**Background**

A parcel operator flies and repairs its own fleet. Many of its customers have no safe place for an aircraft to land. It needs a delivery hexacopter drone with a parcel winch, which sets a parcel down while the aircraft stays overhead. Aircraft travel to the launch site in vans.

**Goals**

- Carry a 4.7 kg parcel.
- Hover on a full charge for 30 minutes without a parcel and 14 minutes with one.
- Give full thrust of at least 1.7 times the full take-off weight, for gusts.
- Lower a parcel 18 m within 45 seconds and release it with nobody at the ground end.
- Leave the line free to swing 45° from plumb in every direction.
- Hold the parcel if winch power fails. A snagged line must be shed on command, and must not tether the aircraft if that command fails.
- Keep a satellite fix if one receiver is lost.

**Constraints**

- Volume: 2,000 aircraft a year.
- Build cost: at most 6,000 dollars, batteries included.
- Take-off mass: at most 15.5 kg, set by the flight permit.
- Size ready to fly: at most 1.85 m across the turning propellers and 800 mm high.
- For transport it packs down without tools and stands on its own undercarriage in a van bay 750 mm wide.
- A parcel 300 mm square and 250 mm high, sling included, must hang clear of the ground under the standing aircraft.
- It uses the operator's battery packs: 22.2 V, 4.5 Ah, 595 g, body 72 x 41 mm, head 92 x 45 mm.
- Other payloads clamp to two 12 mm rails, 155 mm apart.
- Environment: outdoors in dry weather, -10 to 40 °C.
- A propeller blade must be changeable in the field with hand keys. An arm must be replaceable on its own.

The designer's answer:

**What the brief asks of the machine**

The permit leaves 15.5 - 4.7 = 10.8 kg for aircraft and winch. Each rotor lifts 15.5 x 9.81 / 6 = 25.3 N in loaded hover. The parcel pulls on the line with 4.7 x 9.81 = 46 N.

**Staying up for half an hour**

1. *Propellers of 533 mm, driven directly.* I budget 1,100 W for hover without a parcel. For the same lift, power rises as the diameter falls: 400 mm propellers would take 533 / 400 = 1.33 times as much. Six packs would then last 25 minutes, which is too short. With 533 mm the closest tips pass about 26 mm apart, and the aircraft is 1.66 m across.

2. *Six packs.* One holds 22.2 x 4.5 = 100 Wh. Half an hour needs 550 Wh, so five are too few. Pairs in series give 44.4 V, in three strings. The packs slide in between the arms, so they change without opening a cover.

3. *Motors.* Each is a bought 6010 stator and magnet ring of 130 rpm/V in turned housings, on two 688 bearings. I estimate 0.66 N m in loaded hover against 0.65 N m rated, and 50 N of thrust at the 1.3 N m peak. A gearbox would add mass and wear to a motor that already matches the propeller's speed.

4. *Blades.* They are PA6-GF30 and fold on steel sleeves between an aluminium hub and strap. The root is 18 mm across and 9 mm thick, then fades into the aerofoil without a step. Two pockets leave a 4.4 mm deck and a rib, which avoids a thick moulded lump. One M4 screw holds each blade.

**Arms that fold past the batteries**

5. *Fold down, not sideways.* Fixed arms cannot enter a 750 mm bay. Arms that swing level would run into the packs, whose faces stand 207 mm from the centre between the hinges. So each arm drops on a level pivot 171 mm out.

6. *Thrust closes the joint.* Full thrust puts 50 N x 0.406 m = 20 N m on a hinge. A lug on the arm socket presses on the top plate's edge 42 mm above the pivot, with about 480 N. Over 14 x 2 mm that is 17 MPa. A lock turned 60° by hand only stops the arm from dropping. The arm is a 28 x 1 mm carbon tube; at the socket's mouth it sees 50 x 360 / 553 mm³ = 33 MPa.

7. *Two flat plates, 50 mm apart.* The hinge forces run in the planes of the plates. Carbon laminate would be stiffer, but the cost aim decides for 2 mm phenolic laminate. Extruded aluminium brackets join the plates at the arms. Whole plates would put the pieces at 10.87 kg, 70 g over their share of the permit. Eleven windows over and under the packs take out 51.6 cm³ x 1.4 g/cm³ = 72 g. They lie between the arms, beside the straight path of the hinge forces.

**Legs out of the line's way**

8. *Retracting legs.* With fixed legs the line would meet a skid at about 35°. These turn 68° to level. When down, they put the raised hook's seat 298 mm above the ground, with about 300 mm between the legs' spring collars at the height of the parcel's top.

9. *A crank past dead centre.* Standing at full mass puts 76 N x 0.18 m = 13.7 N m on each leg pivot. A servo on the pivot would give way, as it stalls at 3.2 N m. Crank and link instead rest on a stop 4.5° past dead centre, so the gears are spared. The servo only swings the leg, and a spring helps it to lift.

**Lowering and letting go**

10. *Drum and motor.* The drum's 16 mm core fills to 33.4 mm with 21 m of line. The parcel asks 46 N x 16.7 mm = 0.77 N m; the gear motor gives 0.9 N m at 380 rpm. Gears of 19 and 55 teeth drive a reversing screw, which lays the 0.8 mm line at 2.5 x 19 / 55 = 0.86 mm a turn.

11. *Failures.* Without power a relay shorts the motor and a sprung pin drops into the drum's ratchet. A hot wire cuts the line on command. The flight controller switches it on the 12 V avionics supply: on the winch's 24 V, one loss of power would lock the drum and stop the cutter too, and a snagged line would tether the aircraft. The last metre is held only by its turns on the core, so a snag can pull it off as long as the drum is free to turn.

12. *Hook.* Two brass tail weights tip it open once the sling is slack. It needs no actuator or wiring at the end of the line.

**Power and signal paths**

- Each arm has a 30 A fuse, a plug and two 14 AWG leads to the driver under its motor, for 18 A peak. The leads are held on both sides of the hinge, with a loop between.
- Separate converters supply 12 V avionics, 7.4 V leg servos and the 24 V winch.
- The hot wire draws 1.6 A for a second, on top of 1.6 A in use; the 12 V regulator gives 4 A. Its leads part at a plug above the winch deck.
- Three antennas stand on folding masts, with their leads taped down the masts.

**Making 2,000 a year**

- Injection moulded: covers, battery bays, arm sockets, locks, pods, leg fittings and blades. One pod mould serves all six arms, and all colours.
- Sawn from extrusion: hinge brackets, retract blocks, rail clamps.
- Routed: both frame plates and the winch deck.
- Stamped: hubs, straps, retract links. Laser-cut: cheeks, cranks, hook.
- Turned: motor parts, drum, studs. Milled: winch plates and the idler cheeks' recesses.
- Die-cast: heat sinks. Rubber moulded: skid pads and rail caps.
- Bought: carbon tubes, motors' active parts, servos, gear motor, bearings, level wind, electronics modules.

**Order of assembly**

1. Screw brackets, spacers and distribution board to the bottom plate.
2. Build each motor, pod and arm outside the frame, then pin the arms in.
3. Add bays, lower cover, retract units and rails; close with the top plate.
4. Fit locks, flight controller, top cover and masts.
5. Fit legs, then the finished winch on its rails.
6. Fit propellers, then packs.

**Check against the brief**

Four needs are still missed, and the model doesn't have their cure: the take-off mass, the rotors' rated torque, a blade boss that lasts and a keeper for the hook. All hold up its release.

- Parcel 4.7 kg: winch met, about 0.8 of 0.9 N m with the hook's own weight. The rotors miss: I estimate 0.66 N m in loaded hover against 0.65 N m rated. The motors need a higher rating, or better cooling; heating is to be tested.
- Hover: 599 Wh / 1,100 W = 33 minutes empty. Loaded, power rises to 1,100 x (15.5 / 10.8)^1.5 = 1,890 W, or 19 minutes. Both run the packs flat and are to be tested. Half an hour empty takes 92% of the charge; if that leaves too little to land, the power must come down.
- Thrust: 6 x 50 N x cos 8.5° / 152 N = 1.95 on an estimated thrust; to be tested.
- Lowering 18 m: about 217 turns, 34 of the 45 seconds at rated speed; met. Release: to be tested.
- Line swing 45°: met with the legs raised. The winch plates then reach lowest, 3.5 mm below the line's eye but at least 8 mm beside it.
- Holding the parcel without power, and cutting on command: provided, to be tested. Pull-off if cutting fails: to be tested with winch power on. Without winch power the pin locks the drum, but the hot wire still cuts from the 12 V supply; only two separate failures could then tether the aircraft.
- One receiver lost: two remain; switching over is to be tested.
- Take-off mass: missed. With the windows the pieces add up to about 10.80 kg, so the full load is 15.50 kg before any lead is counted. The twelve arm leads alone add 12 x 0.55 m x 18.6 g/m = 120 g of copper, which makes 15.62 kg, 0.8% over. Leads, solder and the boards' components must be weighed, and what they put on must come out, with what the blade's boss and the hook's keeper will add. Where it can be saved has to be worked out.
- Height 727 of 800 mm and span 1.66 of 1.85 m: met.
- Van bay: met, about 675 of 750 mm. The side arms rest on the fitted legs at 86°, and the blades must point inward.
- Parcel room: met above the ground, by 48 mm. Between the legs a 300 mm parcel has only about 2 mm a side if its top reaches up to the spring collars; to be tested, and if it rubs the collars must move down, where the legs stand wider apart.
- Packs: 72 x 41 mm bodies in bays that narrow to 72.3 x 41.2 mm. Moulding tolerance can use that up, so the fit must be proved on the operator's packs before the mould is finished.
- Rails: 12 mm, 2 x 77.5 = 155 mm apart; met.
- Dry weather, -10 to 40 °C: to be tested.
- Blade change: met, with two M4 screws and a 2.5 mm hex key. Arm change: met, but only in the workshop, as its plug lies under the top plate and a neighbouring battery bay must come out before the pivot screw can be drawn.
- Cost: not costed; it has to be worked out against the 6,000 dollars before release. Phenolic plates, shared moulds and extruded brackets serve it.

Two weak spots I cannot accept. The wall of the blade's pivot bore may reach about 63 MPa at full thrust, against a 35 MPa fatigue limit, so blades need an endurance test and a set life. A broken blade is thrown, so the boss must also grow, in height so as not to thicken its wall, until this stress stays below the limit; its size has to be worked out. The hook has no keeper, so a parcel must be hung on a taut line, and a gust that slackens the sling can drop it. A keeper must hold the hook shut while it is drawn up to the winch. How it can reach the hook inside its cone, however the line has turned it, has to be worked out; bouncing on the way down is to be tested.

The others stay open too. Phenolic plates and their windows give up stiffness, which must be tested for vibration, and for buckling of the top plate at full thrust. Its buckling load has to be worked out first; if it is too low, the plate needs more thickness or spacers. The leg pivots are unsealed, and need seals if grit wears them in tests.

design.py (build123d, millimetres) builds the pieces and their assembly, and ends with product, the parts list, where each made piece names the folder of its shop programs. Its other words: bodies: what moves as one, the first standing still; joins: how the copies of a body hold; joints: a tree, each at 0 in the pose drawn; stops: copies that meet at the end of a range; loops: pins that close a linkage; couples: gears, screws, belts and cables; followers: pushed along until they touch; springs: their two ends; cables: drawn only; order: each copy with the way it comes from, and how far; show: about six seconds of the product at work; carries: the load of its use; yearly: how many are made in a year; spec: the ratings, loads, sizes and flows of such a product; drives: what moves each axis; tools: tool points with their payload; balances: it walks, flies, swims or balances. Part 1 of 4:

FILE: design.py
"""Six-battery folding hexacopter with retracting legs and a parcel winch. The nose points to -x."""
from functools import cache
from math import acos, atan2, copysign, cos, degrees, hypot, pi, radians, sin, tan

from build123d import *


# Frame
TOP, PLATE, FRAME_GAP = 560, 2, 50
CEILING = TOP - PLATE
FLOOR = CEILING - FRAME_GAP
BELLY = FLOOR - PLATE
PLATE_TIP, PLATE_TIP_HALF, PLATE_ROOT, PLATE_ROOT_HALF = 178, 31, 161, 41
PACK_WINDOW = [(153, 34), (116, 30)]  # half the outline of a window over a pack
CLEAR3, CLEAR4, NUT_HOLE, PILOT, RUBBER_GRIP = 3.4, 4.5, 4.2, 2.4, 0.5
SPACER_AT, SPACER_CORNERS = (130, 12), (1, 2, 3, 4)
GROMMET_HOLE, GROMMET_X = 20, 52
HUB_BOARD_R, HUB_BOARD_AT, HUB_BOARD_LIFT, BOARD = 60, (12, 22), 8, 1.6
HUB_PAD_R, HUB_PAD_Y, HUB_ARM_FEED, HUB_ARM_PLUG = 52, 5, (54, 2.5), (34, 0)  # pack leads, each arm's XT30 socket and its signal socket
HUB_PLUGS = {"throttles": (27, 0), "regulator": (19, -8), "converter": (18, 9), "gear": (1.25, -22), "controller": (2.5, 22)}

# Arm hinge and lock
HINGE_R, HINGE_Z, HINGE_DROP, DIHEDRAL, FOLD, SIDE_FOLD = 171, 516.5, 23, 8, 98, 86
BRACKET_IN, BRACKET_OUT, BRACKET_AT, JIG_HOLE, JIG_HOLE_X = 17, 23, (165, 20), 2.5, (157, 173)
BRACKET_WEB, BRACKET_BOSS, BRACKET_CABLE_Z, BRACKET_CABLE_D = 2, 6.4, 29, 16
LEAD_CLAMP_R, LEAD_CLAMP_HIGH, BUNG_LONG, ARM_LEADS = 68, 24, 10, [(3, 2.2, -1), (3, -2.2, -1), (2.4, 0, 2.6)]  # each lead's diameter and place in the bundle
PIVOT, PIVOT_HOLE, NOTCH_R = 5, 5.1, 169
SOCKET_D, SOCKET_LONG, SOCKET_SEAT, RIVET_SEAT, RIVET_X, RIVET_HOLE = 33, 46, 8, 17.4, 34, 3.3
LEAD_IN, TUBE_PLAY = 0.6, 0.1  # chamfer of a bore, and a clamp's clearance before it is drawn shut
SHELL_FILLET, NYLON_FILLET, ROOT_FILLET = 1, 1.2, 0.6  # inside corners of the mouldings: half a wall, and a quarter at ribs and bosses
SEAT_FILLET = 0.5  # at the foot of a tube's bore; the tube's end is chamfered by as much
LOCK_R, LOCK_HIGH, LOCK_FLOOR, LOCK_TURN, LOCK_PEG_R, LOCK_PEG = 156, 18, 3.5, 60, 7.5, 3
LUG_R, LUG_HALF, LUG_HIGH = 26, 7, 6
DETENT_R, DETENT_D, DETENT_LONG, DETENT_GAP, DETENT_BALL, DETENT_STROKE, DETENT_HOLE = 13, 5, 6, 0.2, 4, 1, 3.2

# Motor pod, motor and propeller
ARM_D, ARM_WALL, ARM_LONG, MOTOR_TILT = 28, 1, 406, 3
POD_R, POD_HALF, POD_WALL, POD_DECK, POD_SEAT, POD_END = 37, 11, 2.2, 3, 56, 90
POD_CLAMP_X, POD_CLAMP_Z, POD_LUG = (-77, -66), -20, 5
POD_RIVET_X = -68
POD_BOSSES = [(24, 17), (24, -17), (-29.5, 0)]
LEAD_HOLE_X, DRIVER_Z, DRIVER_R, SINK, PAD, PEDESTAL = -25, -7, 33.5, 1.2, 1, (-19, 19, -23.5, -12)
DRIVER_FEED, DRIVER_PLUG, PHASE_PADS = (-25, 11), (-22.4, 0), [(-9, -28), (0, -28.5), (9, -28)]
LENS_HALF, LENS_TOP = 7, 6
FOOT_CIRCLE, BASE_D, BASE_FLANGE, SPIGOT_D, SHAFT_D = 30, 38, 4, 20, 8
BEARING_D, BEARING_W, BEARING_Z, DRUM_BEARING_D = 16, 5, (9.5, 24.5), 21  # bearings 688 and 6801
BEARING_SEAT = BEARING_D - 0.01  # N7
DRUM_BEARING_SEAT = DRUM_BEARING_D + 0.01  # H7: this bearing is pressed on the drum, and slides into the motor plate
END_JOURNAL = SHAFT_D - 0.02  # slides into the end plate's bearing, with retaining compound against creep
SLIDING_SEAT, WAVE, SHAFT_SHORT, END_WASHER = BEARING_D + 0.02, 1, 0.8, 1.5  # the upper bearing floats on a wave washer
STATOR_D, STATOR_Z, STACK, SLOTS, POLES = 60, 18, 10, 24, 28
BELL_D, BELL_BORE, BELL_Z, RING_TOP, CAP_TOP = 67, 65, 13, 32.2, 35
MAGNET_SEAT, MAGNET_SEAT_Z, SEAT_RAMP = 64, (STATOR_Z - 1, STATOR_Z + STACK + 1), 1.5  # the ring is thicker behind the magnets, where it carries their flux
CAP_WINDOW, CAP_WINDOW_R, CAP_WINDOWS, CAP_VENT, CAP_VENT_TOP, CAP_VENTS = 14, 22, 6, 3, 33.4, 18
CAP_CHANNEL, CAP_WEB = (28, 61), 2.4
HUB_SCREW_Y, HUB_T, BLADE_PIVOT, ROOT_D, ROOT_T, SLIP, STRAP_T = 10, 4, 22, 18, 9, 0.5, 2
ROOT_FLAT, ROOT_RUN_OUT, ROOT_CROWN = 7, 44, 1  # the boss's full section runs on past the washers, then fades into the aerofoil without a step
ROOT_DECK, ROOT_RIB, ROOT_RIB_X = 4.4, 4, (6.6, 40)  # two pockets core the root from below, and leave a rib between two rails
ROOT_RAIL_X, ROOT_RAILS = 2.4, [(4.6, 8), (-4.4, -14)]  # where the rails start, and each one's inner face there and at the rib's end
BLADE_SLEEVE = 6  # the screw clamps it between hub and strap, and the blade turns on it
BLADE_Z = CAP_TOP + HUB_T + WAVE + SLIP + ROOT_T / 2
STRAP_Z = BLADE_Z + ROOT_T / 2 + SLIP
PROPELLER_D = 533
# from the pivot, leading edge, trailing edge, twist, thickness; the twist gives 178 mm of pitch
BLADE_ROWS = [(ROOT_FLAT, ROOT_D / 2, -ROOT_D / 2, 0, ROOT_T), (16, 10.5, -12, 4, 8), (32, 14, -22, 19, 5.8), (54, 19, -33, 20, 4.3), (85, 18, -31, 15, 3.7), (130, 15, -25, 10.5, 3.1),
              (180, 11, -19, 8, 2.4), (220, 7.5, -14, 6.5, 1.9), (PROPELLER_D / 2 - BLADE_PIVOT, 3, -10, 6, 1.4)]
BLADE_CAMBER = 0.55  # the rise of the aerofoil's middle line, as a share of its thickness
BLADE_EDGE, BLADE_FOLDED = 1, 90  # the edges keep a land that the melt can fill
BLADE_HEADING = (180, 270, 318, 195, 108, 125)  # where each folded pair points
BLADE_RANGES = ((-180, 0), (0, 225))

# Batteries
BAY_BACK, BAY_SHOULDER, BAY_MOUTH, BAY_AT = 121, 160.5, 190, (146, 41.5)
PACK_BACK, PACK_NECK, PACK_FACE, PACK_BODY, PACK_HEAD = 76, 181, 207, (72, 41), (92, 45)
BAY_RIB, BAY_RIB_HIGH, BAY_RIB_PITCH, BAY_RIBS, BAY_NOTCH = 1.4, 2.4, 4, 6, (4, 28)
LATCH_ROOT, LATCH_T, LATCH_HIGH, LATCH_TRAVEL, BARB = 204, 2, 26, 1.5, 1.6
CATCH_X, CATCH_LONG, CATCH_HIGH, CONTACT_Y, CONTACT_TAIL, CONTACT_END = 176, 7, 14, 40.6, (3.6, 20), BAY_SHOULDER - 3
POLES_Z, POLE_Y, POLE_T, POLE_IN = (-8, -4, 0, 4, 8), (37.4, 41.2), 0.8, 7  # the contact's blades, and how far they enter the pack
TUNNEL_WALL, TUNNEL_WINDOW, KEY, BAY_CORNER = 2, (125, 157, 4, 33), (3, 2), 1.5

# Covers and masts
COVER_HIGH, COVER_SKIRT, COVER_WALL = 40, 7, 1.6
COVER_FOOT = [(105, 45), (25, 116), (-30, 116), (-108, 50)]
COVER_CROWN = [(60, 32), (0, 58), (-51, 58), (-70, 0)]
COVER_NOSE = [(-40, 55), (-127, 34)]
COVER_SCREWS = [(86, 51), (86, -51), (-4, 106), (-4, -106)]
WELL_D, WELL_BORE, WELL_HIGH = 9.6, 6.4, 18
TRAY, TRAY_DEEP, TRAY_AT = (200, 128), 25, (105, 22)
MAST_FEET = [(-140, 0, 90), (108, 66, 120), (108, -66, -120)]  # x, y, the way it folds
MAST_PIVOT, MAST_FOLD, MAST_D, MAST_SOCKET_D, MAST_SEAT, MAST_LONG = 13, 80, 6, 10, 11, 126
TONGUE, FORK_HALF, MAST_SCREWS_X, MAST_BASE = 6, 6, (-12, 17), 2.5
TAPE_Z, TAPE_LONG, MAST_LEAD_D = 66, 18, 3
PUCK_D, PUCK_HIGH, SEAT_T = 70, 15, 2

# Landing gear
LEG_Y, LEG_Z, SPLAY, LEG_D, LEG_WALL, LEG_SEAT, LEG_SOCKET_D, LEG_SOCKET_LONG = 94, 460, 22, 24, 1, 17, 29, 54
SKID_Z, SKID_D, SKID_LONG, TEE_SEAT, TEE_HIGH, TEE_LONG = 14, 18, 544, 22, 58, 68
LEG_LONG = (LEG_Z - SKID_Z) / cos(radians(SPLAY))
LEG_TURN, CRANK_TURN, OVER_CENTRE = 90 - SPLAY, 154, 4.5
AXLE_AT, AXLE_D, LEG_CLAMP_Y, LEG_CLAMP_Z, LUG, NECK_WALL = (-17.5, -45), 7, 18.5, (-39, -49), 5, 3.4
TEE_CLAMP, TEE_LUG, NUT_TRAP, COLLAR_DOWN, COLLAR_Y = (-19.5, 50), 6.5, 2, 195, 20
CRANK_AT, CRANK, CRANK_IN, CRANK_T, LINK_T, LINK_PLAY = (139, 465), 28, 15, 3, 2.5, 0.25
BRIDGE_R, BRIDGE_ANGLE, BRIDGE_D = 24, 18, 6  # bridge between the cranks
CHEEK_IN, CHEEK_T, CHEEK_SCREWS, RECESS, ANCHOR_AT = 23, 4, [(100, 497.5), (147, 497.5)], 1, (130, 488)
BLOCK_SCREW_X, SERVO_HOLES = 10, [(y, z) for y in (-34.85, 14.65) for z in (-5, 5)]  # standard servo pattern 49.5 x 10
SERVO_FLAT, SERVO_LIFT, SERVO_EAR, SERVO_BUSH, IDLER_BUSH, BUSH_LONG = 2.5, 10, 2.5, 11, 9, 4
STUD_JOURNAL, STUD_SPIGOT, PIVOT_COLLAR = 6, 7, 13

# Payload rails: 12 mm tubes, 155 mm apart
RAIL_D, RAIL_Y, UPPER_RAIL_Z, RAIL_Z, CLAMP_BOSS, CLAMP_LONG, CLAMP_SCREW_Y, CLAMP_SLIT = 12, 77.5, 488, 450, 13, 12, 11.2, 1.6
UPPER_RAIL_X, RAIL_HALF, UPPER_CLAMP_X, POST_X, DECK_CLAMP_X, AERIAL_X, AERIAL_SPLAY = (-112, 119), 145, 66, 126, (-108, 45), 112, 25
POST_D, POST_FOOT = 10, (10, 38, 6)
POST_LONG = BELLY - RAIL_Z - CLAMP_BOSS - POST_FOOT[2]

# Winch, inside
DECK_Z = RAIL_Z - CLAMP_BOSS - PLATE
DRUM_X, DRUM_Y, DRUM_Z, DRUM_CORE, DRUM_FLANGE, DRUM_HALF, LINE_D, LINE_LONG, WOUND_D = -17, -16, 410, 16, 42, 11.5, 0.8, 21000, 33.4
LINE_DEAD, ANCHOR_HOLE, ANCHOR_Z = 1000, 2, 9  # the line is tucked through the core and held by its dead turns; a snag can draw it right off
MOTOR_FACE, MOTOR_IN, WINCH_IN, END_PLATE_T, GEARBOX_D, MOTOR_CIRCLE, MOTOR_PILOT = -30, -21, 19, 6, 36, 28, 22
PILOT_SEAT = MOTOR_PILOT + 0.02  # H7
MODULE, PINION_TEETH, WHEEL_TEETH, GEAR_X, GEAR_W, PINION_BORE, WHEEL_BORE, WHEEL_FLAT = 0.8, 19, 55, 13.5, 5, 9, 5, 2
LAYER_Y = MODULE * (PINION_TEETH + WHEEL_TEETH) / 2
GUIDE_AT, EYE_AT, LAYER_LEAD, LAYER_STROKE, SLIDER_X = (37.5, -26), (16, -27), 2.5, 11, -7  # it lays 0.86 a turn from flange to flange
REED_AT, REED_D, REED_LONG, REED_WAY = (9, -24), 5, 20, 7  # the home switch rides on the slider, beside the eye; its tail runs into a hole in the motor plate
PAWL_NUT, CUTTER_D, CUTTER_LONG, GUIDE_DEEP, LAYER_BUSH = (-6.5, 1.5), 5, 5, 6, (8, 4)
TIE_AT, TIE_D, TIE_SPIGOT, RESISTOR_AT, RESISTOR_FEET = (-18.5, -21.5), 7, (5, 3), (26, -3), [(-9.9, 9.15), (9.9, -9.15)]
RATCHET_TEETH, RATCHET_ROOT, RATCHET_END, LOCK_PIN, SET_SCREW_X = 6, 15.4, -13, 4, -15
WINCH_PLATE_Y, WINCH_PLATE_DEEP, WINCH_SCREWS_Y, DRUM_LOCK_X = (-24, 42), 27, (-19.5, 36), -15.5
HOUSING_X, HOUSING_Y, HOUSING_DEEP = (-146, -55), (-44, 46), 51
HOUSING_SCREWS = [(-132, -49), (-132, 51), (-65, 51), (-54.5, -48)]
WINCH_BOARD, WINCH_BOARD_AT, WINCH_BOARD_HOLES = (82, 46), (-100, 19.5), [(x, y) for x in (-37, 37) for y in (-19, 19)]
WINCH_PLUGS = {"supply": (35.5, 2), "command": (37, -9), "motor": (-35.4, 9), "solenoid": (-30, -18.6), "brake": (-21, -18.6), "encoder": (25, -19)}
CONVERTER_X, CONVERTER_Z, CONVERTER_EAR, CAMERA_X, DECK_HOLE, LEAD_GATE_Y = -82, 401, (12, 20), 68, (-34, 39), 32
SOLENOID_X, SOLENOID_EAR, GEAR_MOTOR_LONG = DRUM_X + DRUM_LOCK_X, 11, 90
HOOK_Z, HOOK_PIVOT, HOOK_T, HOOK_DROP, HOOK_TURN, HOOK_STOP, WEIGHT_D, WEIGHT_LONG = 264, 50, 3, 22, 70, 7.5, 16, 56
BILL_LONG, BILL_RISE, TAIL_R, TAIL_ANGLE, TAIL_D, TAIL_T = 15, 20, 26, 158, 18, 8
PIN_SEAT = 2.97  # reamed, for a pressed 3 mm pin
NECK_D, NECK_LONG, CONE_WALL, CONE_D, CONE_HIGH, LINE_CAP_D, LINE_CAP_Z, LINE_OUT = 8, 12, 1.4, (42, 145), 82, (20, 40), (12, -6), 106

# A screw's head or a nut toward each side
UP, DOWN, TO_X, FROM_X, TO_Y, FROM_Y = Rot(), Rot(180, 0, 0), Rot(0, 90, 0), Rot(0, -90, 0), Rot(-90, 0, 0), Rot(90, 0, 0)
SIDE = Plane.YZ.location
CUT = Mode.SUBTRACT


def polar(r, angle):
    return r * cos(radians(angle)), r * sin(radians(angle))


def mirrored(points):
    """Half an outline, completed across the x axis."""
    return [*points, *[(x, -y) for x, y in reversed(points) if y]]


def four(x, y):
    return [(i * x, j * y) for i in (1, -1) for j in (1, -1)]


def outline(points, radius=0):
    area = sum(a[0] * b[1] - a[1] * b[0] for a, b in zip(points, [*points[1:], points[0]]))
    with BuildSketch() as sketch:
        Polygon(*(points if area > 0 else points[::-1]), align=None)
        if radius:
            fillet(sketch.vertices(), radius)
    return sketch.sketch


def oblong(x0, x1, y0, y1, radius=0):
    return outline([(x0, y0), (x1, y0), (x1, y1), (x0, y1)], radius)


def discs(d, points=((0, 0),)):
    with BuildSketch() as sketch:
        with Locations(*points):
            Circle(d / 2)
    return sketch.sketch


def pad(sketch, start, end, plane=Plane.XY, draft=0, mode=Mode.ADD):
    """Extrudes a sketch between two levels over a plane; with draft it narrows toward the end."""
    pull = (0, 0, 1 if end > start else -1)
    with BuildPart() as feature:
        extrude(sketch, abs(end - start), dir=pull)
    solids = feature.solids()
    if draft:
        solids = [s.draft([f for f in s.faces() if abs(f.normal_at().Z) < 0.5], Plane((0, 0, 0), z_dir=pull), draft) for s in solids]
    add([plane.offset(start) * s for s in solids], mode=mode)


def pad_both(sketch, half, plane=Plane.XY, draft=1, mode=Mode.ADD):
    """A drafted extrusion to both sides of a parting plane."""
    pad(sketch, 0, half, plane, draft, mode)
    pad(sketch, 0, -half, plane, draft, mode)


def blend(builder, radius, along=None):
    """Rounds the corners in which the last feature meets the rest: all, or those that run along an axis."""
    corners = builder.edges(Select.NEW)
    fillet(corners.filter_by(lambda e: abs((e % 0.5).dot(along.direction)) > 0.99) if along else corners, radius)


def ring(builder, d):
    """The round edges of that diameter."""
    return builder.edges().filter_by(GeomType.CIRCLE).filter_by(lambda e: abs(2 * e.radius - d) < 0.01)


def holes(d, points, start, end, plane=Plane.XY):
    pad(discs(d, points), start, end, plane, mode=CUT)


def turned(profile, plane=Plane.XY, mode=Mode.ADD):
    """Revolves (diameter, height) points about the plane's normal."""
    revolve(plane * (Plane.XZ * outline([(d / 2, z) for d, z in profile])), Axis(plane.origin, plane.z_dir), mode=mode)


def cone(d0, d1, start, end, plane=Plane.XY, at=(0, 0), mode=Mode.ADD):
    turned([(0, start), (d0, start), (d1, end), (0, end)], plane.shift_origin(plane.from_local_coords(at)), mode)


# ---------------------------------------------------------------- Frames of reference
CORNERS = [Rot(0, 0, 30 + 60 * k) for k in range(6)]
BAYS = [Rot(0, 0, 60 * k) * Pos(0, 0, FLOOR + FRAME_GAP / 2) for k in range(6)]
ARM_ROOT = Pos(HINGE_R, 0, HINGE_Z) * Rot(0, -DIHEDRAL, 0) * Pos(0, 0, HINGE_DROP)
ARMS = [corner * ARM_ROOT for corner in CORNERS]
HANDS = [1, -1] * 3  # 1 turns anticlockwise, seen from above
PODS = [arm * Pos(ARM_LONG, 0, 0) * Rot(hand * MOTOR_TILT, 0, 0) for arm, hand in zip(ARMS, HANDS)]
ROTORS = [pod * Rot(0, 0, heading - BLADE_FOLDED) * corner.inverse() for pod, corner, heading in zip(PODS, CORNERS, BLADE_HEADING)]
BLADES = [[rotor * Rot(0, 0, turn) * Pos(BLADE_PIVOT, 0, BLADE_Z) * Rot(0, 0, fold) for turn, fold in ((0, BLADE_FOLDED), (180, -BLADE_FOLDED))] for rotor in ROTORS]
LOCKS = [corner * Pos(LOCK_R, 0, TOP) for corner in CORNERS]
FEET = [Pos(x, y, TOP) * Rot(0, 0, way) for x, y, way in MAST_FEET]
MASTS = [foot * Pos(0, 0, MAST_PIVOT) for foot in FEET]
SIDES = [Rot(), Rot(0, 0, 180)]
LEG = Pos(0, LEG_Y, LEG_Z) * Rot(SPLAY, 0, 0)
LEGS = [side * LEG for side in SIDES]
TEES = [leg * Pos(0, 0, -LEG_LONG) * side for leg, side in zip(LEGS, SIDES)]
WINCH = Pos(DRUM_X, DRUM_Y, DRUM_Z) * SIDE
HOOK = Pos(DRUM_X + SLIDER_X, DRUM_Y + EYE_AT[0], HOOK_Z)
JAW = HOOK * Pos(0, 0, -HOOK_PIVOT) * Rot(HOOK_TURN, 0, 0)  # it hangs open until a sling weighs on it


def point(frame, x=0, y=0, z=0):
    return list((frame * Pos(x, y, z)).position)


def way(frame, x=0, y=0, z=0):
    return list(((frame * Pos(x, y, z)).position - frame.position).normalized())


def heading(a, b):
    return degrees(atan2(b[1] - a[1], b[0] - a[0]))


# With the leg down, crank and link stand past dead centre: the aircraft's weight presses the bridge on the socket's horn, and the servo is free of it
AXLE = point(LEG, 0, *AXLE_AT)[1:]
CRANK_ANGLE = heading(CRANK_AT, AXLE) - OVER_CENTRE
KNEE = [c + r for c, r in zip(CRANK_AT, polar(CRANK, CRANK_ANGLE))]
LINK = hypot(AXLE[0] - KNEE[0], AXLE[1] - KNEE[1])
CRANKS = [side * SIDE * Pos(*CRANK_AT) * Rot(0, 0, CRANK_ANGLE) for side in SIDES]
LINKS = [side * SIDE * Pos(*KNEE) * Rot(0, 0, heading(KNEE, AXLE)) for side in SIDES]
SPRING_EYE = point(LEG, 0, COLLAR_Y, -COLLAR_DOWN)[1:]
SPRING_LONG = hypot(SPRING_EYE[0] - ANCHOR_AT[0], SPRING_EYE[1] - ANCHOR_AT[1])


def spots(frames, x, y):
    """A pair of places to both sides of each frame's x axis, in plan."""
    return [tuple(point(frame, x, side * y)[:2]) for frame in frames for side in (1, -1)]


BRACKET_SPOTS = spots(CORNERS, *BRACKET_AT)
SPACER_SPOTS = spots([CORNERS[k] for k in SPACER_CORNERS], *SPACER_AT)
BAY_SPOTS = spots(BAYS, *BAY_AT)
MAST_SPOTS = [tuple(point(foot, x)[:2]) for foot in FEET for x in MAST_SCREWS_X]
BLOCK_SPOTS = [tuple(point(side, s * BLOCK_SCREW_X, y)[:2]) for side in SIDES for s in (1, -1) for y, _ in CHEEK_SCREWS]
DECK_SPOTS = [(x, s * RAIL_Y) for s in (1, -1) for x in DECK_CLAMP_X]
WINCH_SPOTS = [(DRUM_X + x, DRUM_Y + y) for x in ((MOTOR_FACE + MOTOR_IN) / 2, WINCH_IN + END_PLATE_T / 2) for y in WINCH_SCREWS_Y]
WINCH_BOARD_SPOTS = [(WINCH_BOARD_AT[0] + x, WINCH_BOARD_AT[1] + y) for x, y in WINCH_BOARD_HOLES]
SOLENOID_SPOTS = [(SOLENOID_X, DRUM_Y + s * SOLENOID_EAR) for s in (1, -1)]


# ---------------------------------------------------------------- Centre frame
def plate_blank():
    tip = [(PLATE_ROOT, -PLATE_ROOT_HALF), (PLATE_TIP, -PLATE_TIP_HALF), (PLATE_TIP, PLATE_TIP_HALF), (PLATE_ROOT, PLATE_ROOT_HALF)]
    pad(outline([tuple(point(corner, *p)[:2]) for corner in CORNERS for p in tip], 3), 0, PLATE)
    holes(CLEAR3, BRACKET_SPOTS + SPACER_SPOTS + BAY_SPOTS, 0, PLATE)


def pack_windows(bays):
    """They save mass between the arms, and open over the bays' vents."""
    for k in bays:
        pad(outline(mirrored(PACK_WINDOW), 5), 0, PLATE, Plane(Rot(0, 0, 60 * k)), mode=CUT)


def make_top_plate():
    with BuildPart() as plate:
        plate_blank()
        pack_windows((0, 1, 2, 4, 5))  # the front mast stands over the other pack
        holes(NUT_HOLE, COVER_SCREWS + MAST_SPOTS + [tuple(point(lock)[:2]) for lock in LOCKS], 0, PLATE)
        holes(GROMMET_HOLE, [(GROMMET_X, 0), (-GROMMET_X, 0)], 0, PLATE)
        holes(JIG_HOLE, [at for x in JIG_HOLE_X for at in spots(CORNERS, x, BRACKET_AT[1])], 0, PLATE)
        holes(DETENT_HOLE, [tuple(point(lock, DETENT_R)[:2]) for lock in LOCKS], 0, PLATE)  # the shut lock's ball drops in
        with BuildSketch():  # the lock's peg runs from end to end
            with PolarLocations(LOCK_R, len(CORNERS), 30):
                SlotArc(Edge.make_three_point_arc(*[polar(LOCK_PEG_R, 180 + k * LOCK_TURN / 2) for k in range(3)]), LOCK_PEG + 0.2)
        extrude(amount=PLATE, mode=CUT)
    return plate.part


def make_bottom_plate():
    with BuildPart() as plate:
        plate_blank()
        for corner in CORNERS:  # the folded arm stops on the notch's edge
            pad(oblong(NOTCH_R, PLATE_TIP + 5, -BRACKET_IN - 1.5, BRACKET_IN + 1.5, 1.6), 0, PLATE, Plane(corner), mode=CUT)
        pack_windows(range(6))
        holes(CLEAR3, four(*HUB_BOARD_AT), 0, PLATE)
        holes(NUT_HOLE, four(*TRAY_AT), 0, PLATE)
        holes(CLEAR4, BLOCK_SPOTS + four(POST_X, RAIL_Y) + four(UPPER_CLAMP_X, RAIL_Y), 0, PLATE)
        holes(GROMMET_HOLE, [(0, 0)], 0, PLATE)
    return plate.part


def bracket_profile():
    (x, y), back, front = BRACKET_AT, LOCK_R - BRACKET_WEB / 2, LOCK_R + BRACKET_WEB / 2
    with BuildSketch() as profile:
        add(outline(mirrored([(back, y), (x - 4, y), (x - 3, BRACKET_OUT), (PLATE_TIP - 2, BRACKET_OUT), (PLATE_TIP - 2, BRACKET_IN), (front, BRACKET_IN)])))
        with Locations((LOCK_R, 0)):
            Circle(BRACKET_BOSS / 2)
        fillet(profile.vertices(), 0.8)
    return profile.sketch


def make_hinge_bracket():
    with BuildPart() as bracket:
        pad(bracket_profile(), 0, FRAME_GAP)
        holes(3, mirrored([BRACKET_AT]), 0, 7)
        holes(3, [*mirrored([BRACKET_AT]), (LOCK_R, 0)], FRAME_GAP, FRAME_GAP - 8)
        holes(PIVOT + 0.03, [(HINGE_R, HINGE_Z - FLOOR)], 0, BRACKET_OUT, Plane.XZ)
        holes(4, [(HINGE_R, HINGE_Z - FLOOR)], 0, -BRACKET_OUT, Plane.XZ)
        holes(BRACKET_CABLE_D, [(0, BRACKET_CABLE_Z)], LOCK_R - 4, LOCK_R + 4, Plane.YZ)
    return bracket.part


def bay_room():
    """The pack's room: a tunnel and a flared mouth, which widen outward; the lips lead the pack's head in."""
    w, h = PACK_BODY[0] / 2, PACK_BODY[1] / 2
    head_w, head_h = PACK_HEAD[0] / 2, PACK_HEAD[1] / 2
    step = BAY_SHOULDER + 2.5
    tunnel = [(BAY_BACK, w + 0.15, h + 0.1), (step, w + 0.6, h + 0.55)]
    mouth = [(step, head_w + 0.6, head_h + 0.1), (179, head_w + 0.8, head_h + 0.26), (183, head_w + 7.4, head_h + 0.3),
             (BAY_MOUTH - 2.5, head_w + 7.45, head_h + 0.35), (BAY_MOUTH, head_w + 7.5, head_h + 1.6)]
    with BuildPart() as room:
        loft([Plane.YZ.offset(x) * oblong(-y, y, -z, z, BAY_CORNER) for x, y, z in mouth], ruled=True)
        fillet(room.edges().group_by(Axis.X)[0], SHELL_FILLET)
        loft([Plane.YZ.offset(x) * oblong(-y, y, -z, z, BAY_CORNER) for x, y, z in tunnel], ruled=True)
        key = [Plane.YZ.offset(x) * oblong(-KEY[0] / 2 + less, KEY[0] / 2 - less, h - KEY[1] + less, h + 1) for x, less in ((BAY_BACK, 0), (step, 0.45))]
        loft(key, ruled=True, mode=CUT)  # it stops a pack that is upside down
    return room.part


def finger_notches():
    deep, high = BAY_NOTCH
    with BuildPart() as notches:
        pad(outline(mirrored([(BAY_MOUTH, high / 2), (BAY_MOUTH - deep, high / 2 - deep)])), -60, 60, Plane.XZ)
    return notches.part


def make_battery_bay():
    half, middle, tunnel = FRAME_GAP / 2, (BAY_SHOULDER + BAY_MOUTH) / 2, PACK_BODY[0] / 2 + TUNNEL_WALL + 0.2
    with BuildSketch() as deck:
        add(outline(mirrored([(BAY_SHOULDER, 49), (177.5, 49), (181.5, 55.4), (BAY_MOUTH, 55.4)])))
        fillet(deck.vertices().group_by(Axis.X)[1], SHELL_FILLET)
    with BuildPart() as bay:
        pad_both(deck.sketch, half, draft=0.6)
        with BuildPart():
            pad_both(oblong(BAY_BACK, BAY_SHOULDER + 1, -tunnel, tunnel), PACK_BODY[1] / 2 + TUNNEL_WALL, draft=0.6)
        blend(bay, SHELL_FILLET)
        pad_both(discs(6.6, mirrored([BAY_AT])), half, draft=0.6)
        pad_both(oblong(BAY_AT[0] - 1.5, BAY_AT[0] + 1.5, -BAY_AT[1], BAY_AT[1]), PACK_BODY[1] / 2 + TUNNEL_WALL, draft=0.6)
        with BuildSketch(Plane.XY.offset(half), Plane.XY.offset(-half - BAY_RIB_HIGH)):
            rim = outline(mirrored([(BAY_SHOULDER + 0.4, 40), (167, 48.6), (177.7, 48.6), (181.7, 55), (BAY_MOUTH - 0.4, 55)]))
            add(rim)
            add(offset(rim, -BAY_RIB, kind=Kind.INTERSECTION, mode=Mode.PRIVATE), mode=CUT)
            with Locations((middle, 0)):
                with GridLocations(BAY_RIB_PITCH, 0, BAY_RIBS, 1):
                    Rectangle(BAY_RIB, 120)
                with Locations((-BAY_RIB_PITCH / 2, 0)):
                    Rectangle(4 * BAY_RIB_PITCH - BAY_RIB, 30, mode=CUT)  # panel for the bay's number
                for apart in (30, 2 * 48.6 - BAY_RIB):
                    with GridLocations(0, apart, 1, 2):
                        Rectangle(30, BAY_RIB)
            add(rim, mode=Mode.INTERSECT)
        extrude(amount=BAY_RIB_HIGH)
        pad(oblong(middle - 2.5 * BAY_RIB_PITCH, middle - 0.5 * BAY_RIB_PITCH, 32, 41), half, half + BAY_RIB_HIGH)  # land over the contact
        add([bay_room(), finger_notches()], mode=CUT)
        x0, x1, y0, y1 = TUNNEL_WINDOW
        for side in (1, -1):  # the pack's heat leaves through these
            pad(oblong(x0, x1, side * y0, side * y1, 4), -half, half, mode=CUT)
        for at in mirrored([BAY_AT]):
            turned([(0, -half), (PILOT + 0.1, -half), (PILOT - 0.36, 0), (PILOT + 0.1, half), (0, half)], Plane((*at, 0)), CUT)
        pad(oblong(CATCH_X - CATCH_LONG, CATCH_X, -CATCH_HIGH / 2, CATCH_HIGH / 2), -50, 50, Plane.XZ, mode=CUT)
        pad(contact_tail(), BAY_SHOULDER - SHELL_FILLET, BAY_SHOULDER + 3, Plane.YZ, mode=CUT)
    return bay.part


def contact_tail(play=0):
    wide, high = [(size - play) / 2 for size in CONTACT_TAIL]
    return oblong(CONTACT_Y - wide, CONTACT_Y + wide, -high, high)


def make_battery_contact():
    (inner, outer), face, tip = POLE_Y, PACK_NECK - 0.4, PACK_NECK + POLE_IN
    with BuildPart() as contact:
        pad(contact_tail(0.2), CONTACT_END, BAY_SHOULDER + 2.5, Plane.YZ)
        pad(outline(mirrored([(CONTACT_END, 9.5), (BAY_SHOULDER - 0.6, 10.6), (BAY_SHOULDER - 0.1, 10.6)])), 1.5 - CONTACT_Y, -1.5 - CONTACT_Y, Plane.XZ)  # barbs
        pad(oblong(inner - 0.6, CONTACT_Y + CONTACT_TAIL[0] / 2, -13, 13, 1), BAY_SHOULDER + 2.5, face, Plane.YZ)
        for z in POLES_Z:  # blades with pointed ends
            pad(outline([(face, inner), (tip - 1, inner), (tip, inner + 1), (tip, outer - 1), (tip - 1, outer), (face, outer)]), z - POLE_T / 2, z + POLE_T / 2)
    return contact.part


def make_battery():
    w, h = PACK_HEAD[0] / 2, PACK_HEAD[1] / 2
    top, latch = PACK_BODY[1] / 2, LATCH_HIGH / 2
    with BuildPart() as pack:
        pad(oblong(-w, w, -h, h, 2.5), PACK_NECK, PACK_FACE, Plane.YZ)
        chamfer(pack.edges().group_by(Axis.X)[-1], 1.8)
        chamfer(pack.edges().group_by(Axis.X)[0], 1)
        pad(oblong(-PACK_BODY[0] / 2, PACK_BODY[0] / 2, -top, top, 3), PACK_BACK, PACK_NECK, Plane.YZ)
        chamfer(pack.edges().group_by(Axis.X)[0], 1.5)
        pad(oblong(PACK_BACK, PACK_NECK - 10, -KEY[0] / 2 - 0.6, KEY[0] / 2 + 0.6), top - KEY[1] - 0.4, top, mode=CUT)  # keyway
        for z in POLES_Z:  # sprung sockets, which grip both faces of each blade
            pad(oblong(PACK_NECK, PACK_NECK + POLE_IN + 1, POLE_Y[0] - 0.4, POLE_Y[1] + 0.4), z - POLE_T / 2, z + POLE_T / 2, mode=CUT)
        for side in (1, -1):  # latches: each is rooted at the face, and carries a ribbed finger pad and a barb
            pad(oblong(PACK_NECK, LATCH_ROOT, side * (w - LATCH_T - LATCH_TRAVEL), side * w), -latch - 1, latch + 1, mode=CUT)
            pad(oblong(PACK_NECK, LATCH_ROOT, side * (w - LATCH_T), side * w), -latch, latch)
            tongue = [(CATCH_X - 5, w - LATCH_T), (PACK_NECK, w - LATCH_T), (PACK_NECK, w), (CATCH_X, w), (CATCH_X, w + BARB), (CATCH_X - 1, w + BARB), (CATCH_X - 5, w)]
            pad(outline([(x, side * y) for x, y in tongue]), -6, 6)
            for k in range(6):
                pad(oblong(186 + 3 * k, 187.6 + 3 * k, -latch, latch), -side * w, -side * (w + 1.5), Plane.XZ)
        for k in range(4):  # charge lamps
            pad(oblong(-23 + 9 * k, -21 + 9 * k, -4, 7, 0.9), PACK_FACE - 0.6, PACK_FACE, Plane.YZ, mode=CUT)
        button = Plane.YZ.offset(PACK_FACE).shift_origin((PACK_FACE, 23, 1))
        turned([(15, -1.2), (16, -1.2), (22, 0), (15, 0)], button, CUT)  # recess round the power button, and its lit ring
        turned([(10, -0.4), (11.5, -0.4), (11.5, 0), (10, 0)], button, CUT)
    return pack.part


def facet(a, b, c):
    normal = (Vector(b) - Vector(a)).cross(Vector(c) - Vector(a))
    return Plane(a, z_dir=normal if normal.Z > 0 else -normal)


@cache
def cover_solids(inset):
    """The faceted dome and its nose, so far inside the skin."""
    rear, flank, shoulder, front = [(*p, COVER_SKIRT) for p in COVER_FOOT]
    crown = [(*p, COVER_HIGH) for p in COVER_CROWN]
    flip = lambda p: (p[0], -p[1], p[2])
    dome = [(rear, flank, crown[0]), (flank, shoulder, crown[1]), (shoulder, front, crown[2])]
    ends = [(rear, flip(rear), crown[0]), (front, flip(front), crown[3])]
    nose = [(crown[3], crown[2], (*COVER_NOSE[1], 22))]
    bodies = []
    for foot, draft, halves, whole in ((COVER_FOOT, 3, dome + nose, ends), (COVER_NOSE, 8, nose, [])):
        with BuildPart() as body:
            pad(offset(outline(mirrored(foot)), -inset, kind=Kind.INTERSECTION, mode=Mode.PRIVATE) if inset else outline(mirrored(foot)), 0, COVER_HIGH - inset, draft=draft)
            for corners in [*halves, *[[flip(p) for p in half] for half in halves], *whole]:
                split(bisect_by=facet(*corners).offset(-inset), keep=Keep.BOTTOM)
        bodies.append(body.part)
    return bodies


def cover_body(inset):
    dome, nose = cover_solids(inset)
    return dome + nose


LEAD_NOTCHES = [Pos(-122, -34) * Rot(0, 0, -125), Pos(61, 83) * Rot(0, 0, 48), Pos(61, -83) * Rot(0, 0, -48)]


def lead_notches():
    with BuildPart() as notches:
        for notch in LEAD_NOTCHES:
            pad(oblong(-5, 5, -3, 3), 0, 4.5, Plane(notch), 4)
        fillet(notches.edges().group_by(Axis.Z)[-1], ROOT_FILLET)
    return notches.part


def cover_wells():
    """The screw wells, solid; they narrow towards the plate."""
    with BuildPart() as wells:
        for at in COVER_SCREWS:
            turned([(0, 0), (WELL_D - 0.4, 0), (WELL_D, 8), (WELL_D, WELL_HIGH), (0, WELL_HIGH)], Plane((*at, 0)))
    return wells.part


def above_rim(edges):
    return edges.filter_by(lambda e: e.center().Z > 1)


def cover_room():
    with BuildPart() as room:
        add(cover_body(COVER_WALL))
        fillet(above_rim(room.edges()), SHELL_FILLET)
        add(cover_wells(), mode=CUT)
        fillet(above_rim(room.edges(Select.NEW)), ROOT_FILLET)
    return room.part


def make_top_cover():
    with BuildPart() as cover:
        add(cover_body(0))
        fillet(new_edges(*cover_solids(0), combined=cover.part).filter_by(lambda e: e.is_interior), SHELL_FILLET)  # where the nose leaves the dome
        add(cover_wells())
        fillet(above_rim(cover.edges(Select.NEW)), ROOT_FILLET)
        for notch in LEAD_NOTCHES[1:]:  # hoods over the leads
            pad(oblong(-3, 4, -5, 5, 1), 0, 6.2, Plane(notch), 4)
        add(cover_room(), mode=CUT)
        for at in COVER_SCREWS:
            cone(WELL_BORE, WELL_BORE + 0.8, COVER_WALL, WELL_HIGH + 6, at=at, mode=CUT)
        holes(CLEAR3, COVER_SCREWS, 0, COVER_WALL)
        with BuildSketch(Plane.XY.offset(COVER_SKIRT)):  # vents
            with Locations((82, 0)):
                with GridLocations(0, 6.2, 1, 7):
                    SlotOverall(24, 3)
            for side in (1, -1):
                with Locations(Location((-56, side * 78), side * 130)):
                    with GridLocations(0, 6.2, 1, 6):
                        SlotOverall(14, 3)
        extrude(amount=COVER_HIGH, mode=CUT)
        add(lead_notches(), mode=CUT)
    return cover.part


def tray_body(inset):
    x, y, corner = TRAY[0] / 2 - inset, TRAY[1] / 2 - inset, 20 - 0.6 * inset
    with BuildPart() as body:
        pad(outline(mirrored([(x, y - corner), (x - corner, y), (corner - x, y), (-x, y - corner)]), 10 - inset), 0, inset - TRAY_DEEP, draft=5)
        fillet(body.edges().group_by(Axis.Z)[0], 4 - inset)
    return body.part


def tray_notches():
    with BuildPart() as notches:
        for x, y in four(50, TRAY[1] / 2):  # servo and aerial leads
            pad(oblong(x - 5, x + 5, y - 5, y + 5), 0, -6, draft=4)
        pad(oblong(-TRAY[0] / 2 - 5, 5 - TRAY[0] / 2, -10, 10), 0, -7, draft=4)  # window for a payload's leads
    return notches.part


def tray_slot(grow=0):
    return oblong(-30 - grow, 30 + grow, -17 - grow, grow - 13, 1.5)


def make_lower_cover():
    with BuildPart() as cover:
        add(tray_body(0))
        for x, y in four(*TRAY_AT):
            pad(oblong(x - 7, x + 7, y - 6, y + 6, 3), 0, -COVER_WALL)
        add(tray_body(COVER_WALL), mode=CUT)
        holes(CLEAR3, four(*TRAY_AT), 0, -COVER_WALL)
        with BuildSketch(Plane.XY.offset(-TRAY_DEEP)):  # vents and drain, and the way of the payload leads
            with Locations((50, 0)):
                with GridLocations(7, 50, 7, 2):
                    SlotOverall(30, 3, rotation=90)
            Circle(10)
        extrude(amount=COVER_WALL, mode=CUT)
        add(tray_notches(), mode=CUT)
        pad(tray_slot(), -TRAY[0] / 2, 5 - TRAY[0] / 2, Plane.YZ, mode=CUT)  # air inlet
    return cover.part


def make_distribution_board():
    with BuildPart() as board:
        pad(discs(2 * HUB_BOARD_R), 0, BOARD)
        holes(16, [(0, 0)], 0, BOARD)
        holes(3.2, four(*HUB_BOARD_AT), 0, BOARD)
        holes(3.75, spots(BAYS, HUB_PAD_R, HUB_PAD_Y), 0, BOARD)  # pack leads
    return board.part


def make_module(long, wide, high):
    """A cased unit with a socket at each end."""
    with BuildPart() as case:
        pad(oblong(-long / 2, long / 2, -wide / 2, wide / 2, 3), 0, high)
        chamfer(case.edges().group_by(Axis.Z)[-1], 1)
        for end in (1, -1):
            pad(oblong(-wide / 2 + 5, wide / 2 - 5, high / 2 - 2.5, high / 2 + 2.5), end * long / 2, end * (long / 2 - 2), Plane.YZ, mode=CUT)
    return case.part


def make_grommet(hole, bore, panel):
    flange = 1.25 * hole
    with BuildPart() as grommet:
        turned([(bore, -2), (flange, -2), (flange, 0), (hole, 0), (hole, panel), (flange, panel), (flange, panel + 2), (bore, panel + 2)])
    return grommet.part


def make_lead_clamp():
    with BuildPart() as clamp:
        pad(oblong(-6, 6, -6, 6, 1), 0, 1.5)
        pad(oblong(-2.5, 2.5, -1.5, 1.5), 1.5, LEAD_CLAMP_HIGH)
        pad(discs(10.4, [(0, LEAD_CLAMP_HIGH)]), -2.5, 2.5, Plane.YZ)
        holes(8, [(0, LEAD_CLAMP_HIGH)], -3, 3, Plane.YZ)
        pad(oblong(-3, 3, -1, 1), LEAD_CLAMP_HIGH, LEAD_CLAMP_HIGH + 6, mode=CUT)  # the leads snap in from above
    return clamp.part


def make_lead_bung():
    with BuildPart() as bung:
        pad(discs(ARM_D - 2 * ARM_WALL + RUBBER_GRIP), 0, BUNG_LONG, Plane.YZ)
        for d, *at in ARM_LEADS:
            holes(d, [tuple(at)], 0, BUNG_LONG, Plane.YZ)
            pad(Pos(*at) * Rot(0, 0, heading((0, 0), at)) * oblong(0, ARM_D / 2, -0.15, 0.15), 0, BUNG_LONG, Plane.YZ, mode=CUT)  # slit, for a lead that has its plug on
    return bung.part


# ---------------------------------------------------------------- Masts
def make_mast_foot(drilled=True):
    r = MAST_SOCKET_D / 2
    with BuildPart() as foot:
        pad(oblong(-17, 29, -7, 7, 5), 0, MAST_BASE)
        for side in (1, -1):  # the fork, the ribs that keep the nut from turning, and the guard of the folded mast
            pad(oblong(-7, 8, side * (TONGUE / 2 - 0.05), side * (FORK_HALF + 0.1), 0.8), MAST_BASE, MAST_PIVOT + 6, draft=0.6)
            for x in (2.7, -4.7):
                pad(oblong(x, x + 2, side * 4.5, side * 8.6, 0.5), 0, MAST_PIVOT + 4, draft=0.6)
            pad(oblong(23, 27, side * 3.6, side * 6, 0.8), MAST_BASE, 12, draft=1)
        pad(oblong(r - 0.05, 7.8, -4, 4), MAST_BASE, MAST_PIVOT - r * tan(radians(MAST_FOLD / 2)), draft=0.6)  # stop for both ends of the fold
        holes(CLEAR3, [(x, 0) for x in MAST_SCREWS_X], 0, MAST_BASE)
        if drilled:
            holes(3.1, [(0, MAST_PIVOT)], -7, 7, Plane.XZ)
    return foot.part


MAST_SOCKET = [(9, -7), (MAST_SOCKET_D, -6.5), (MAST_SOCKET_D, 20), (8, 26)]


def make_mast_socket():
    with BuildPart() as socket:
        turned([(0, -7), *MAST_SOCKET, (MAST_D + 0.1, 26), (MAST_D + 0.1, MAST_SEAT), (0, MAST_SEAT)])
        for side in (1, -1):
            pad(oblong(-6, 6, side * TONGUE / 2, side * 6), -7, 10.2, mode=CUT)
        holes(3.1, [(0, 0)], -5, 5, Plane.XZ)
    return socket.part


def make_mast_tape():
    lead = [(MAST_D / 2 + MAST_LEAD_D / 2, 0)]
    with BuildPart() as tape:
        pad(discs(MAST_D + 0.8), 0, TAPE_LONG)
        pad(discs(MAST_LEAD_D + 0.8, lead), 0, TAPE_LONG)
        holes(MAST_D, [(0, 0)], 0, TAPE_LONG)
        holes(MAST_LEAD_D + 0.1, lead, 0, TAPE_LONG)
    return tape.part


def make_antenna_seat():
    with BuildPart() as seat:
        turned([(0, 0), (MAST_D + 0.05, 0), (MAST_D + 0.3, -12), (9.6, -12), (10.2, -1.5), (13, 0), (PUCK_D + 1, 0), (PUCK_D + 3, SEAT_T), (PUCK_D + 3.1, 4.5), (PUCK_D + 0.3, 4.5), (PUCK_D + 0.2, SEAT_T), (0, SEAT_T)])
    return seat.part


def make_satellite_antenna():
    with BuildPart() as puck:
        with BuildSketch(Plane.XZ) as section:
            with BuildLine():
                Polyline((0, PUCK_HIGH), (0, 0), (PUCK_D / 2, 0), (PUCK_D / 2, 9.5))
                TangentArc((0, PUCK_HIGH), (PUCK_D / 2, 9.5), tangent=(1, 0))
            make_face()
            fillet(section.vertices().group_by(Axis.X)[-1].sort_by(Axis.Y)[-1], 3)
        revolve()
    return puck.part


# ---------------------------------------------------------------- Arms
def socket_groove(grow=0):
    return oblong(12 - grow, 42 + grow, -10.5 - grow, grow - 8, 1.2)

def make_arm_socket(drilled=True):
    r, back, ear_in = SOCKET_D / 2, -7.5, 13
    level = Plane(ARM_ROOT.inverse() * Pos(LOCK_R, 0, TOP))
    with BuildPart() as socket:
        with BuildSketch(Plane.XZ):  # ears, which sweep up to the mouth
            with BuildLine():
                Polyline((SOCKET_LONG - 0.4, -17), (SOCKET_LONG, 0), (back, 0), (-7, -HINGE_DROP))
                ThreePointArc((-7, -HINGE_DROP), (0, -HINGE_DROP - 7), (4.2, -HINGE_DROP - 5.6))
                Line((4.2, -HINGE_DROP - 5.6), (HINGE_Z - FLOOR, NOTCH_R - HINGE_R - HINGE_DROP))
                ThreePointArc((HINGE_Z - FLOOR, NOTCH_R - HINGE_R - HINGE_DROP), (26, -19), (SOCKET_LONG - 0.4, -17))
            make_face()
        extrude(amount=BRACKET_IN, both=True)
        pad(outline([(-BRACKET_IN + 0.1, 0), (BRACKET_IN - 0.1, 0), (BRACKET_IN - 0.4, -31), (-BRACKET_IN + 0.4, -31)]), -10, 50, Plane.YZ, mode=Mode.INTERSECT)
        pad(outline([(-ear_in, 0), (ear_in, 0), (ear_in + 0.4, -31), (-ear_in - 0.4, -31)]), -10, 50, Plane.YZ, mode=CUT)
        with BuildPart():  # barrel; its back leans clear of the lock's screw
            pad(discs(SOCKET_D), back, SOCKET_LONG, Plane.YZ)
            pad(outline([(back, 0), (2, r + 1), (SOCKET_LONG, r + 1), (SOCKET_LONG, 0), (SOCKET_LONG - 0.4, -17), (-7, -HINGE_DROP)]), -r - 1, r + 1, Plane.XZ, mode=Mode.INTERSECT)
        fillet(socket.edges().filter_by(Axis.X).filter_by_position(Axis.Z, -ear_in, -1), NYLON_FILLET)  # between ears and barrel
        pad_both(oblong(RIVET_X - 4.5, RIVET_X + 4.5, -RIVET_SEAT, RIVET_SEAT), 4.5, draft=0.6)  # seats of the rivets
        for side in (1, -1):
            pad(socket_groove(), side * (BRACKET_IN - 1), side * BRACKET_IN, Plane.XZ, mode=CUT)
        with BuildPart():  # lug: thrust presses it on the top plate's edge, and the lock holds it there
            pad(discs(2 * LUG_R + 0.2), -4.6, LUG_HIGH, level, 0.6)
            pad(outline(mirrored([(PLATE_TIP - LOCK_R - 0.03, LUG_HALF), (LUG_R - 1.8, LUG_HALF), (LUG_R + 1, 2.5)])), -4.6, LUG_HIGH, level, 0.6, Mode.INTERSECT)  # its bevels lead the lock on
        fillet(socket.edges(Select.NEW).sort_by(SortBy.LENGTH)[-1], ROOT_FILLET)  # the side of its root that thrust stretches
        turned([(0, back - 1), (25.6, back - 1), (26, SOCKET_SEAT), (ARM_D + 0.05, SOCKET_SEAT), (ARM_D + 0.75, SOCKET_LONG - LEAD_IN),
                (ARM_D + 0.75 + 2 * LEAD_IN, SOCKET_LONG), (0, SOCKET_LONG)], Plane.YZ, CUT)
        fillet(ring(socket, ARM_D + 0.05), SEAT_FILLET)
        if drilled:
            holes(PIVOT_HOLE, [(0, -HINGE_DROP)], -20, 20, Plane.XZ)
            holes(RIVET_HOLE, [(RIVET_X, 0)], -20, 20, Plane.XZ)
    return socket.part


def make_arm_tube():
    with BuildPart() as tube:
        add(Plane.YZ.offset(SOCKET_SEAT) * make_sleeve(ARM_D - 2 * ARM_WALL, ARM_D, ARM_LONG - POD_SEAT - SOCKET_SEAT, SEAT_FILLET))
        holes(RIVET_HOLE, [(RIVET_X, 0)], -20, 20, Plane.XZ)
        for turn in (MOTOR_TILT, 180 - MOTOR_TILT):  # the upper hole sets the pod's cant; the tube is turned over for the other hand
            holes(RIVET_HOLE, [(ARM_LONG + POD_RIVET_X, 0)], 0, 20, Plane(Rot(turn, 0, 0)))
    return tube.part


def lock_hollow():
    return outline(mirrored([(5.5, 4.9), (8, 4.9), (19.5, 7.8)]), 1)


def make_arm_lock():
    ride, nose, shoulder = 2, LUG_R + 3.5, 9  # it rides above the frame's screw heads
    with BuildPart() as lock:
        pad(outline(mirrored([(-10.5, 4.5), (-3, 7.2), (8, 7.2), (23, 11), (nose - 1.2, 10), (nose, 4)]), 1.5), ride, shoulder, draft=3)
        pad(outline(mirrored([(-11, 4.8), (-5, 5.6), (nose - 1, 5.6)]), 1.5), ride, LOCK_HIGH, draft=2)
        fillet(lock.edges().group_by(Axis.Z)[-1], 0.6)
        pad(discs(2.4, mirrored([(x, 6) for x in range(6, 25, 3)])), LOCK_HIGH, shoulder, draft=1, mode=CUT)  # flutes for the fingers
        pad(discs(9), 0, ride)
        pad(lock_hollow(), ride, shoulder - 2, draft=1, mode=CUT)
        pad(discs(DETENT_D + 3.6, [(DETENT_R, 0)]), shoulder - 2, DETENT_GAP, draft=1)
        cone(LOCK_PEG + 0.15, LOCK_PEG, ride, -1.8, at=(-LOCK_PEG_R, 0))
        inner, outer = 2 * (PLATE_TIP - LOCK_R) - 1, 2 * LUG_R + 0.1
        turned([(inner, ride), (outer, ride), (outer - 0.1, LUG_HIGH + 0.5), (inner + 0.4, LUG_HIGH + 0.5)], mode=CUT)  # groove for the lug
        for x0, x1, floor in ((-9.2, -5.2, 5), (5.2, 14.5, 8.5), (16, 26.4, 8.5)):
            pad(oblong(x0, x1, -3, 3, 0.8), LOCK_HIGH, floor, draft=1, mode=CUT)
        cone(7.3, 7.7, LOCK_FLOOR, LOCK_HIGH, mode=CUT)
        holes(4.2, [(0, 0)], 0, LOCK_FLOOR)
        holes(DETENT_D + 0.12, [(DETENT_R, 0)], DETENT_GAP, DETENT_GAP + DETENT_LONG)  # the plunger is bonded in, and bears on the hole's floor
    return lock.part


def make_detent_sleeve():
    bore, floor = DETENT_BALL + 0.1, DETENT_BALL
    lip = 2 * (DETENT_STROKE * (DETENT_BALL - DETENT_STROKE)) ** 0.5
    with BuildPart() as sleeve:
        turned([(0, floor), (bore, floor), (bore, 0.4), (lip, 0), (DETENT_D, 0), (DETENT_D, DETENT_LONG - 0.5), (DETENT_D - 1, DETENT_LONG), (0, DETENT_LONG)])
    return sleeve.part


def make_detent_ball():
    with BuildPart() as ball:
        Sphere(DETENT_BALL / 2)
    return ball.part


def pod_plan(inset, tail):
    """The drum with its neck, so far inside the skin."""
    r = POD_R - inset
    a, slope = polar(r, 128), tan(radians(38))
    end = (-tail, a[1] - (tail + a[0]) * slope)
    with BuildSketch() as plan:
        with BuildLine():
            ThreePointArc((a[0], -a[1]), (r, 0), a)
            neck = (-40, a[1] - (40 + a[0]) * slope)
            Polyline(a, neck, (end[0], neck[1] - 1), (end[0], 1 - neck[1]), (neck[0], -neck[1]), (a[0], -a[1]))
        make_face()
        fillet(plan.vertices().filter_by_position(Axis.X, neck[0] - 0.1, neck[0] + 0.1), 22 + inset)
    return plan.sketch


def lens_window():
    with BuildSketch() as window:
        add(outline([(-LENS_HALF, -POD_HALF), (LENS_HALF, -POD_HALF), (LENS_HALF - 0.9, LENS_TOP), (0.9 - LENS_HALF, LENS_TOP)]))
        fillet(window.vertices().group_by(Axis.Y)[-1], 2.5)
    return window.sketch


def pod_slit(grow=0):
    return outline([(-0.6 - grow, -8), (0.6 + grow, -8), (0.9 + grow, -25), (-0.9 - grow, -25)])


def make_motor_pod(drilled=True):
    r, deck = SOCKET_D / 2, POD_HALF - POD_DECK
    with BuildPart() as pod:
        pad_both(pod_plan(0, POD_SEAT - 2), POD_HALF, draft=2)
        fillet(pod.edges().group_by(Axis.Z)[-1], 2)
        with BuildPart():  # collar with a pointed end
            turned([(0, -50.5), (24, -50.5), (SOCKET_D, -POD_SEAT), (SOCKET_D, -POD_END), (0, -POD_END)], Plane.YZ)
            pad(outline(mirrored([(-POD_END, 0), (8 - POD_END, r + 1), (-40, r + 1)])), -r - 1, r + 1, Plane.XZ, mode=Mode.INTERSECT)
        with BuildPart():  # clamp lugs
            pad(oblong(-82, -54, -POD_LUG - 0.1, POD_LUG + 0.1), -10, -24.5, draft=0.6)
            pad(outline([(-83, -10), (-55, -10), (-62, -25), (-83, -25)]), -6, 6, Plane.XZ, mode=Mode.INTERSECT)
        blend(pod, NYLON_FILLET, Axis.X)
        with BuildPart(mode=CUT) as room:
            pad(pod_plan(POD_WALL, 50), -POD_HALF, deck, draft=1)
            fillet(room.edges().group_by(Axis.Z)[-1] + room.faces().sort_by(Axis.X)[0].edges().group_by(Axis.Z)[1], NYLON_FILLET)
        pad(discs(8.4, [(POD_RIVET_X, 0)]), ARM_D / 2, RIVET_SEAT, draft=5)
        bore = ARM_D + TUBE_PLAY
        turned([(0, -49), (14, -49), (14.2, -52), (25, -POD_SEAT), (bore, -POD_SEAT), (bore, 7.5 - POD_END), (bore + 2 * LEAD_IN, -POD_END), (0, -POD_END)], Plane.YZ, CUT)
        fillet(ring(pod, bore).group_by(Axis.X)[-1], SEAT_FILLET)
        pad(pod_slit(), -POD_END, -POD_SEAT, Plane.YZ, mode=CUT)
        pad(discs(6.4, POD_BOSSES), deck, DRIVER_Z + BOARD, draft=1)
        fillet(ring(pod, 6.4), ROOT_FILLET)
        holes(PILOT, POD_BOSSES, DRIVER_Z, 3)
        pad(lens_window(), POD_R - 5, POD_R + 1, Plane.YZ, mode=CUT)
        holes(SPIGOT_D + 0.2, [(0, 0)], deck, POD_HALF)
        holes(CLEAR3, MOTOR_FOOT, deck, POD_HALF)
        holes(7, [(0, LEAD_HOLE_X)], deck, POD_HALF)  # phase leads
        if drilled:
            holes(CLEAR3, [(x, POD_CLAMP_Z) for x in POD_CLAMP_X], -8, 8, Plane.XZ)
            holes(RIVET_HOLE, [(POD_RIVET_X, 0)], 0, 20)
    return pod.part


MOTOR_FOOT = [polar(FOOT_CIRCLE / 2, 45 + 90 * k) for k in range(4)]


def make_lamp_lens():
    with BuildPart() as lens:
        pad(lens_window(), POD_R - 5, POD_R + 1, Plane.YZ)
        turned([(2 * (POD_R - POD_WALL), -POD_HALF), (2 * POD_R, -POD_HALF), (2 * POD_R, LENS_TOP), (2 * (POD_R - POD_WALL), LENS_TOP)], mode=Mode.INTERSECT)
    return lens.part


def make_heat_sink():
    board = DRIVER_Z + POD_HALF
    with BuildPart() as sink:  # it rises to the board only under the transistors, and stands clear of the leads' solder joints
        pad(pod_plan(POD_WALL + 0.3, 49.7), 0, SINK, draft=3)
        pad(oblong(*PEDESTAL, 2), SINK, board - PAD, draft=5)
        pad(discs(7, POD_BOSSES), SINK, board, draft=5)
        for at in POD_BOSSES:
            cone(CLEAR3, CLEAR3 + 0.4, 0, board, at=at, mode=CUT)
    return sink.part


def make_thermal_pad():
    x0, x1, y0, y1 = PEDESTAL
    with BuildPart() as sheet:
        pad(oblong(x0 - 1, x1 + 1, y0 - 1, y1 + 1.5), 0, PAD)
    return sheet.part


def make_driver_board():
    with BuildPart() as board:
        pad(discs(2 * DRIVER_R), 0, BOARD)
        holes(3.2, POD_BOSSES, 0, BOARD)
        holes(3, mirrored([DRIVER_FEED]), 0, BOARD)  # arm and motor leads
        holes(2.15, PHASE_PADS, 0, BOARD)
    return board.part


# ---------------------------------------------------------------- Motor, inside
BASE_TOP = BEARING_Z[1] + BEARING_W
BASE_OUTSIDE = [(SPIGOT_D - 0.6, BEARING_Z[0]), (SPIGOT_D, BEARING_Z[0] + 0.3), (SPIGOT_D, POD_HALF), (BASE_D, POD_HALF), (BASE_D, POD_HALF + BASE_FLANGE),
                (23, POD_HALF + BASE_FLANGE), (23, STATOR_Z), (SPIGOT_D, STATOR_Z), (SPIGOT_D, BASE_TOP - 0.5), (SPIGOT_D - 1, BASE_TOP)]
BASE_INSIDE = [(BEARING_D + 0.6, BEARING_Z[0]), (BEARING_SEAT, BEARING_Z[0] + 0.3), (BEARING_SEAT, BEARING_Z[0] + BEARING_W), (14, BEARING_Z[0] + BEARING_W),
               (14, BEARING_Z[1] - WAVE), (SLIDING_SEAT, BEARING_Z[1] - WAVE), (SLIDING_SEAT, BASE_TOP - 0.3), (BEARING_D + 0.6, BASE_TOP)]
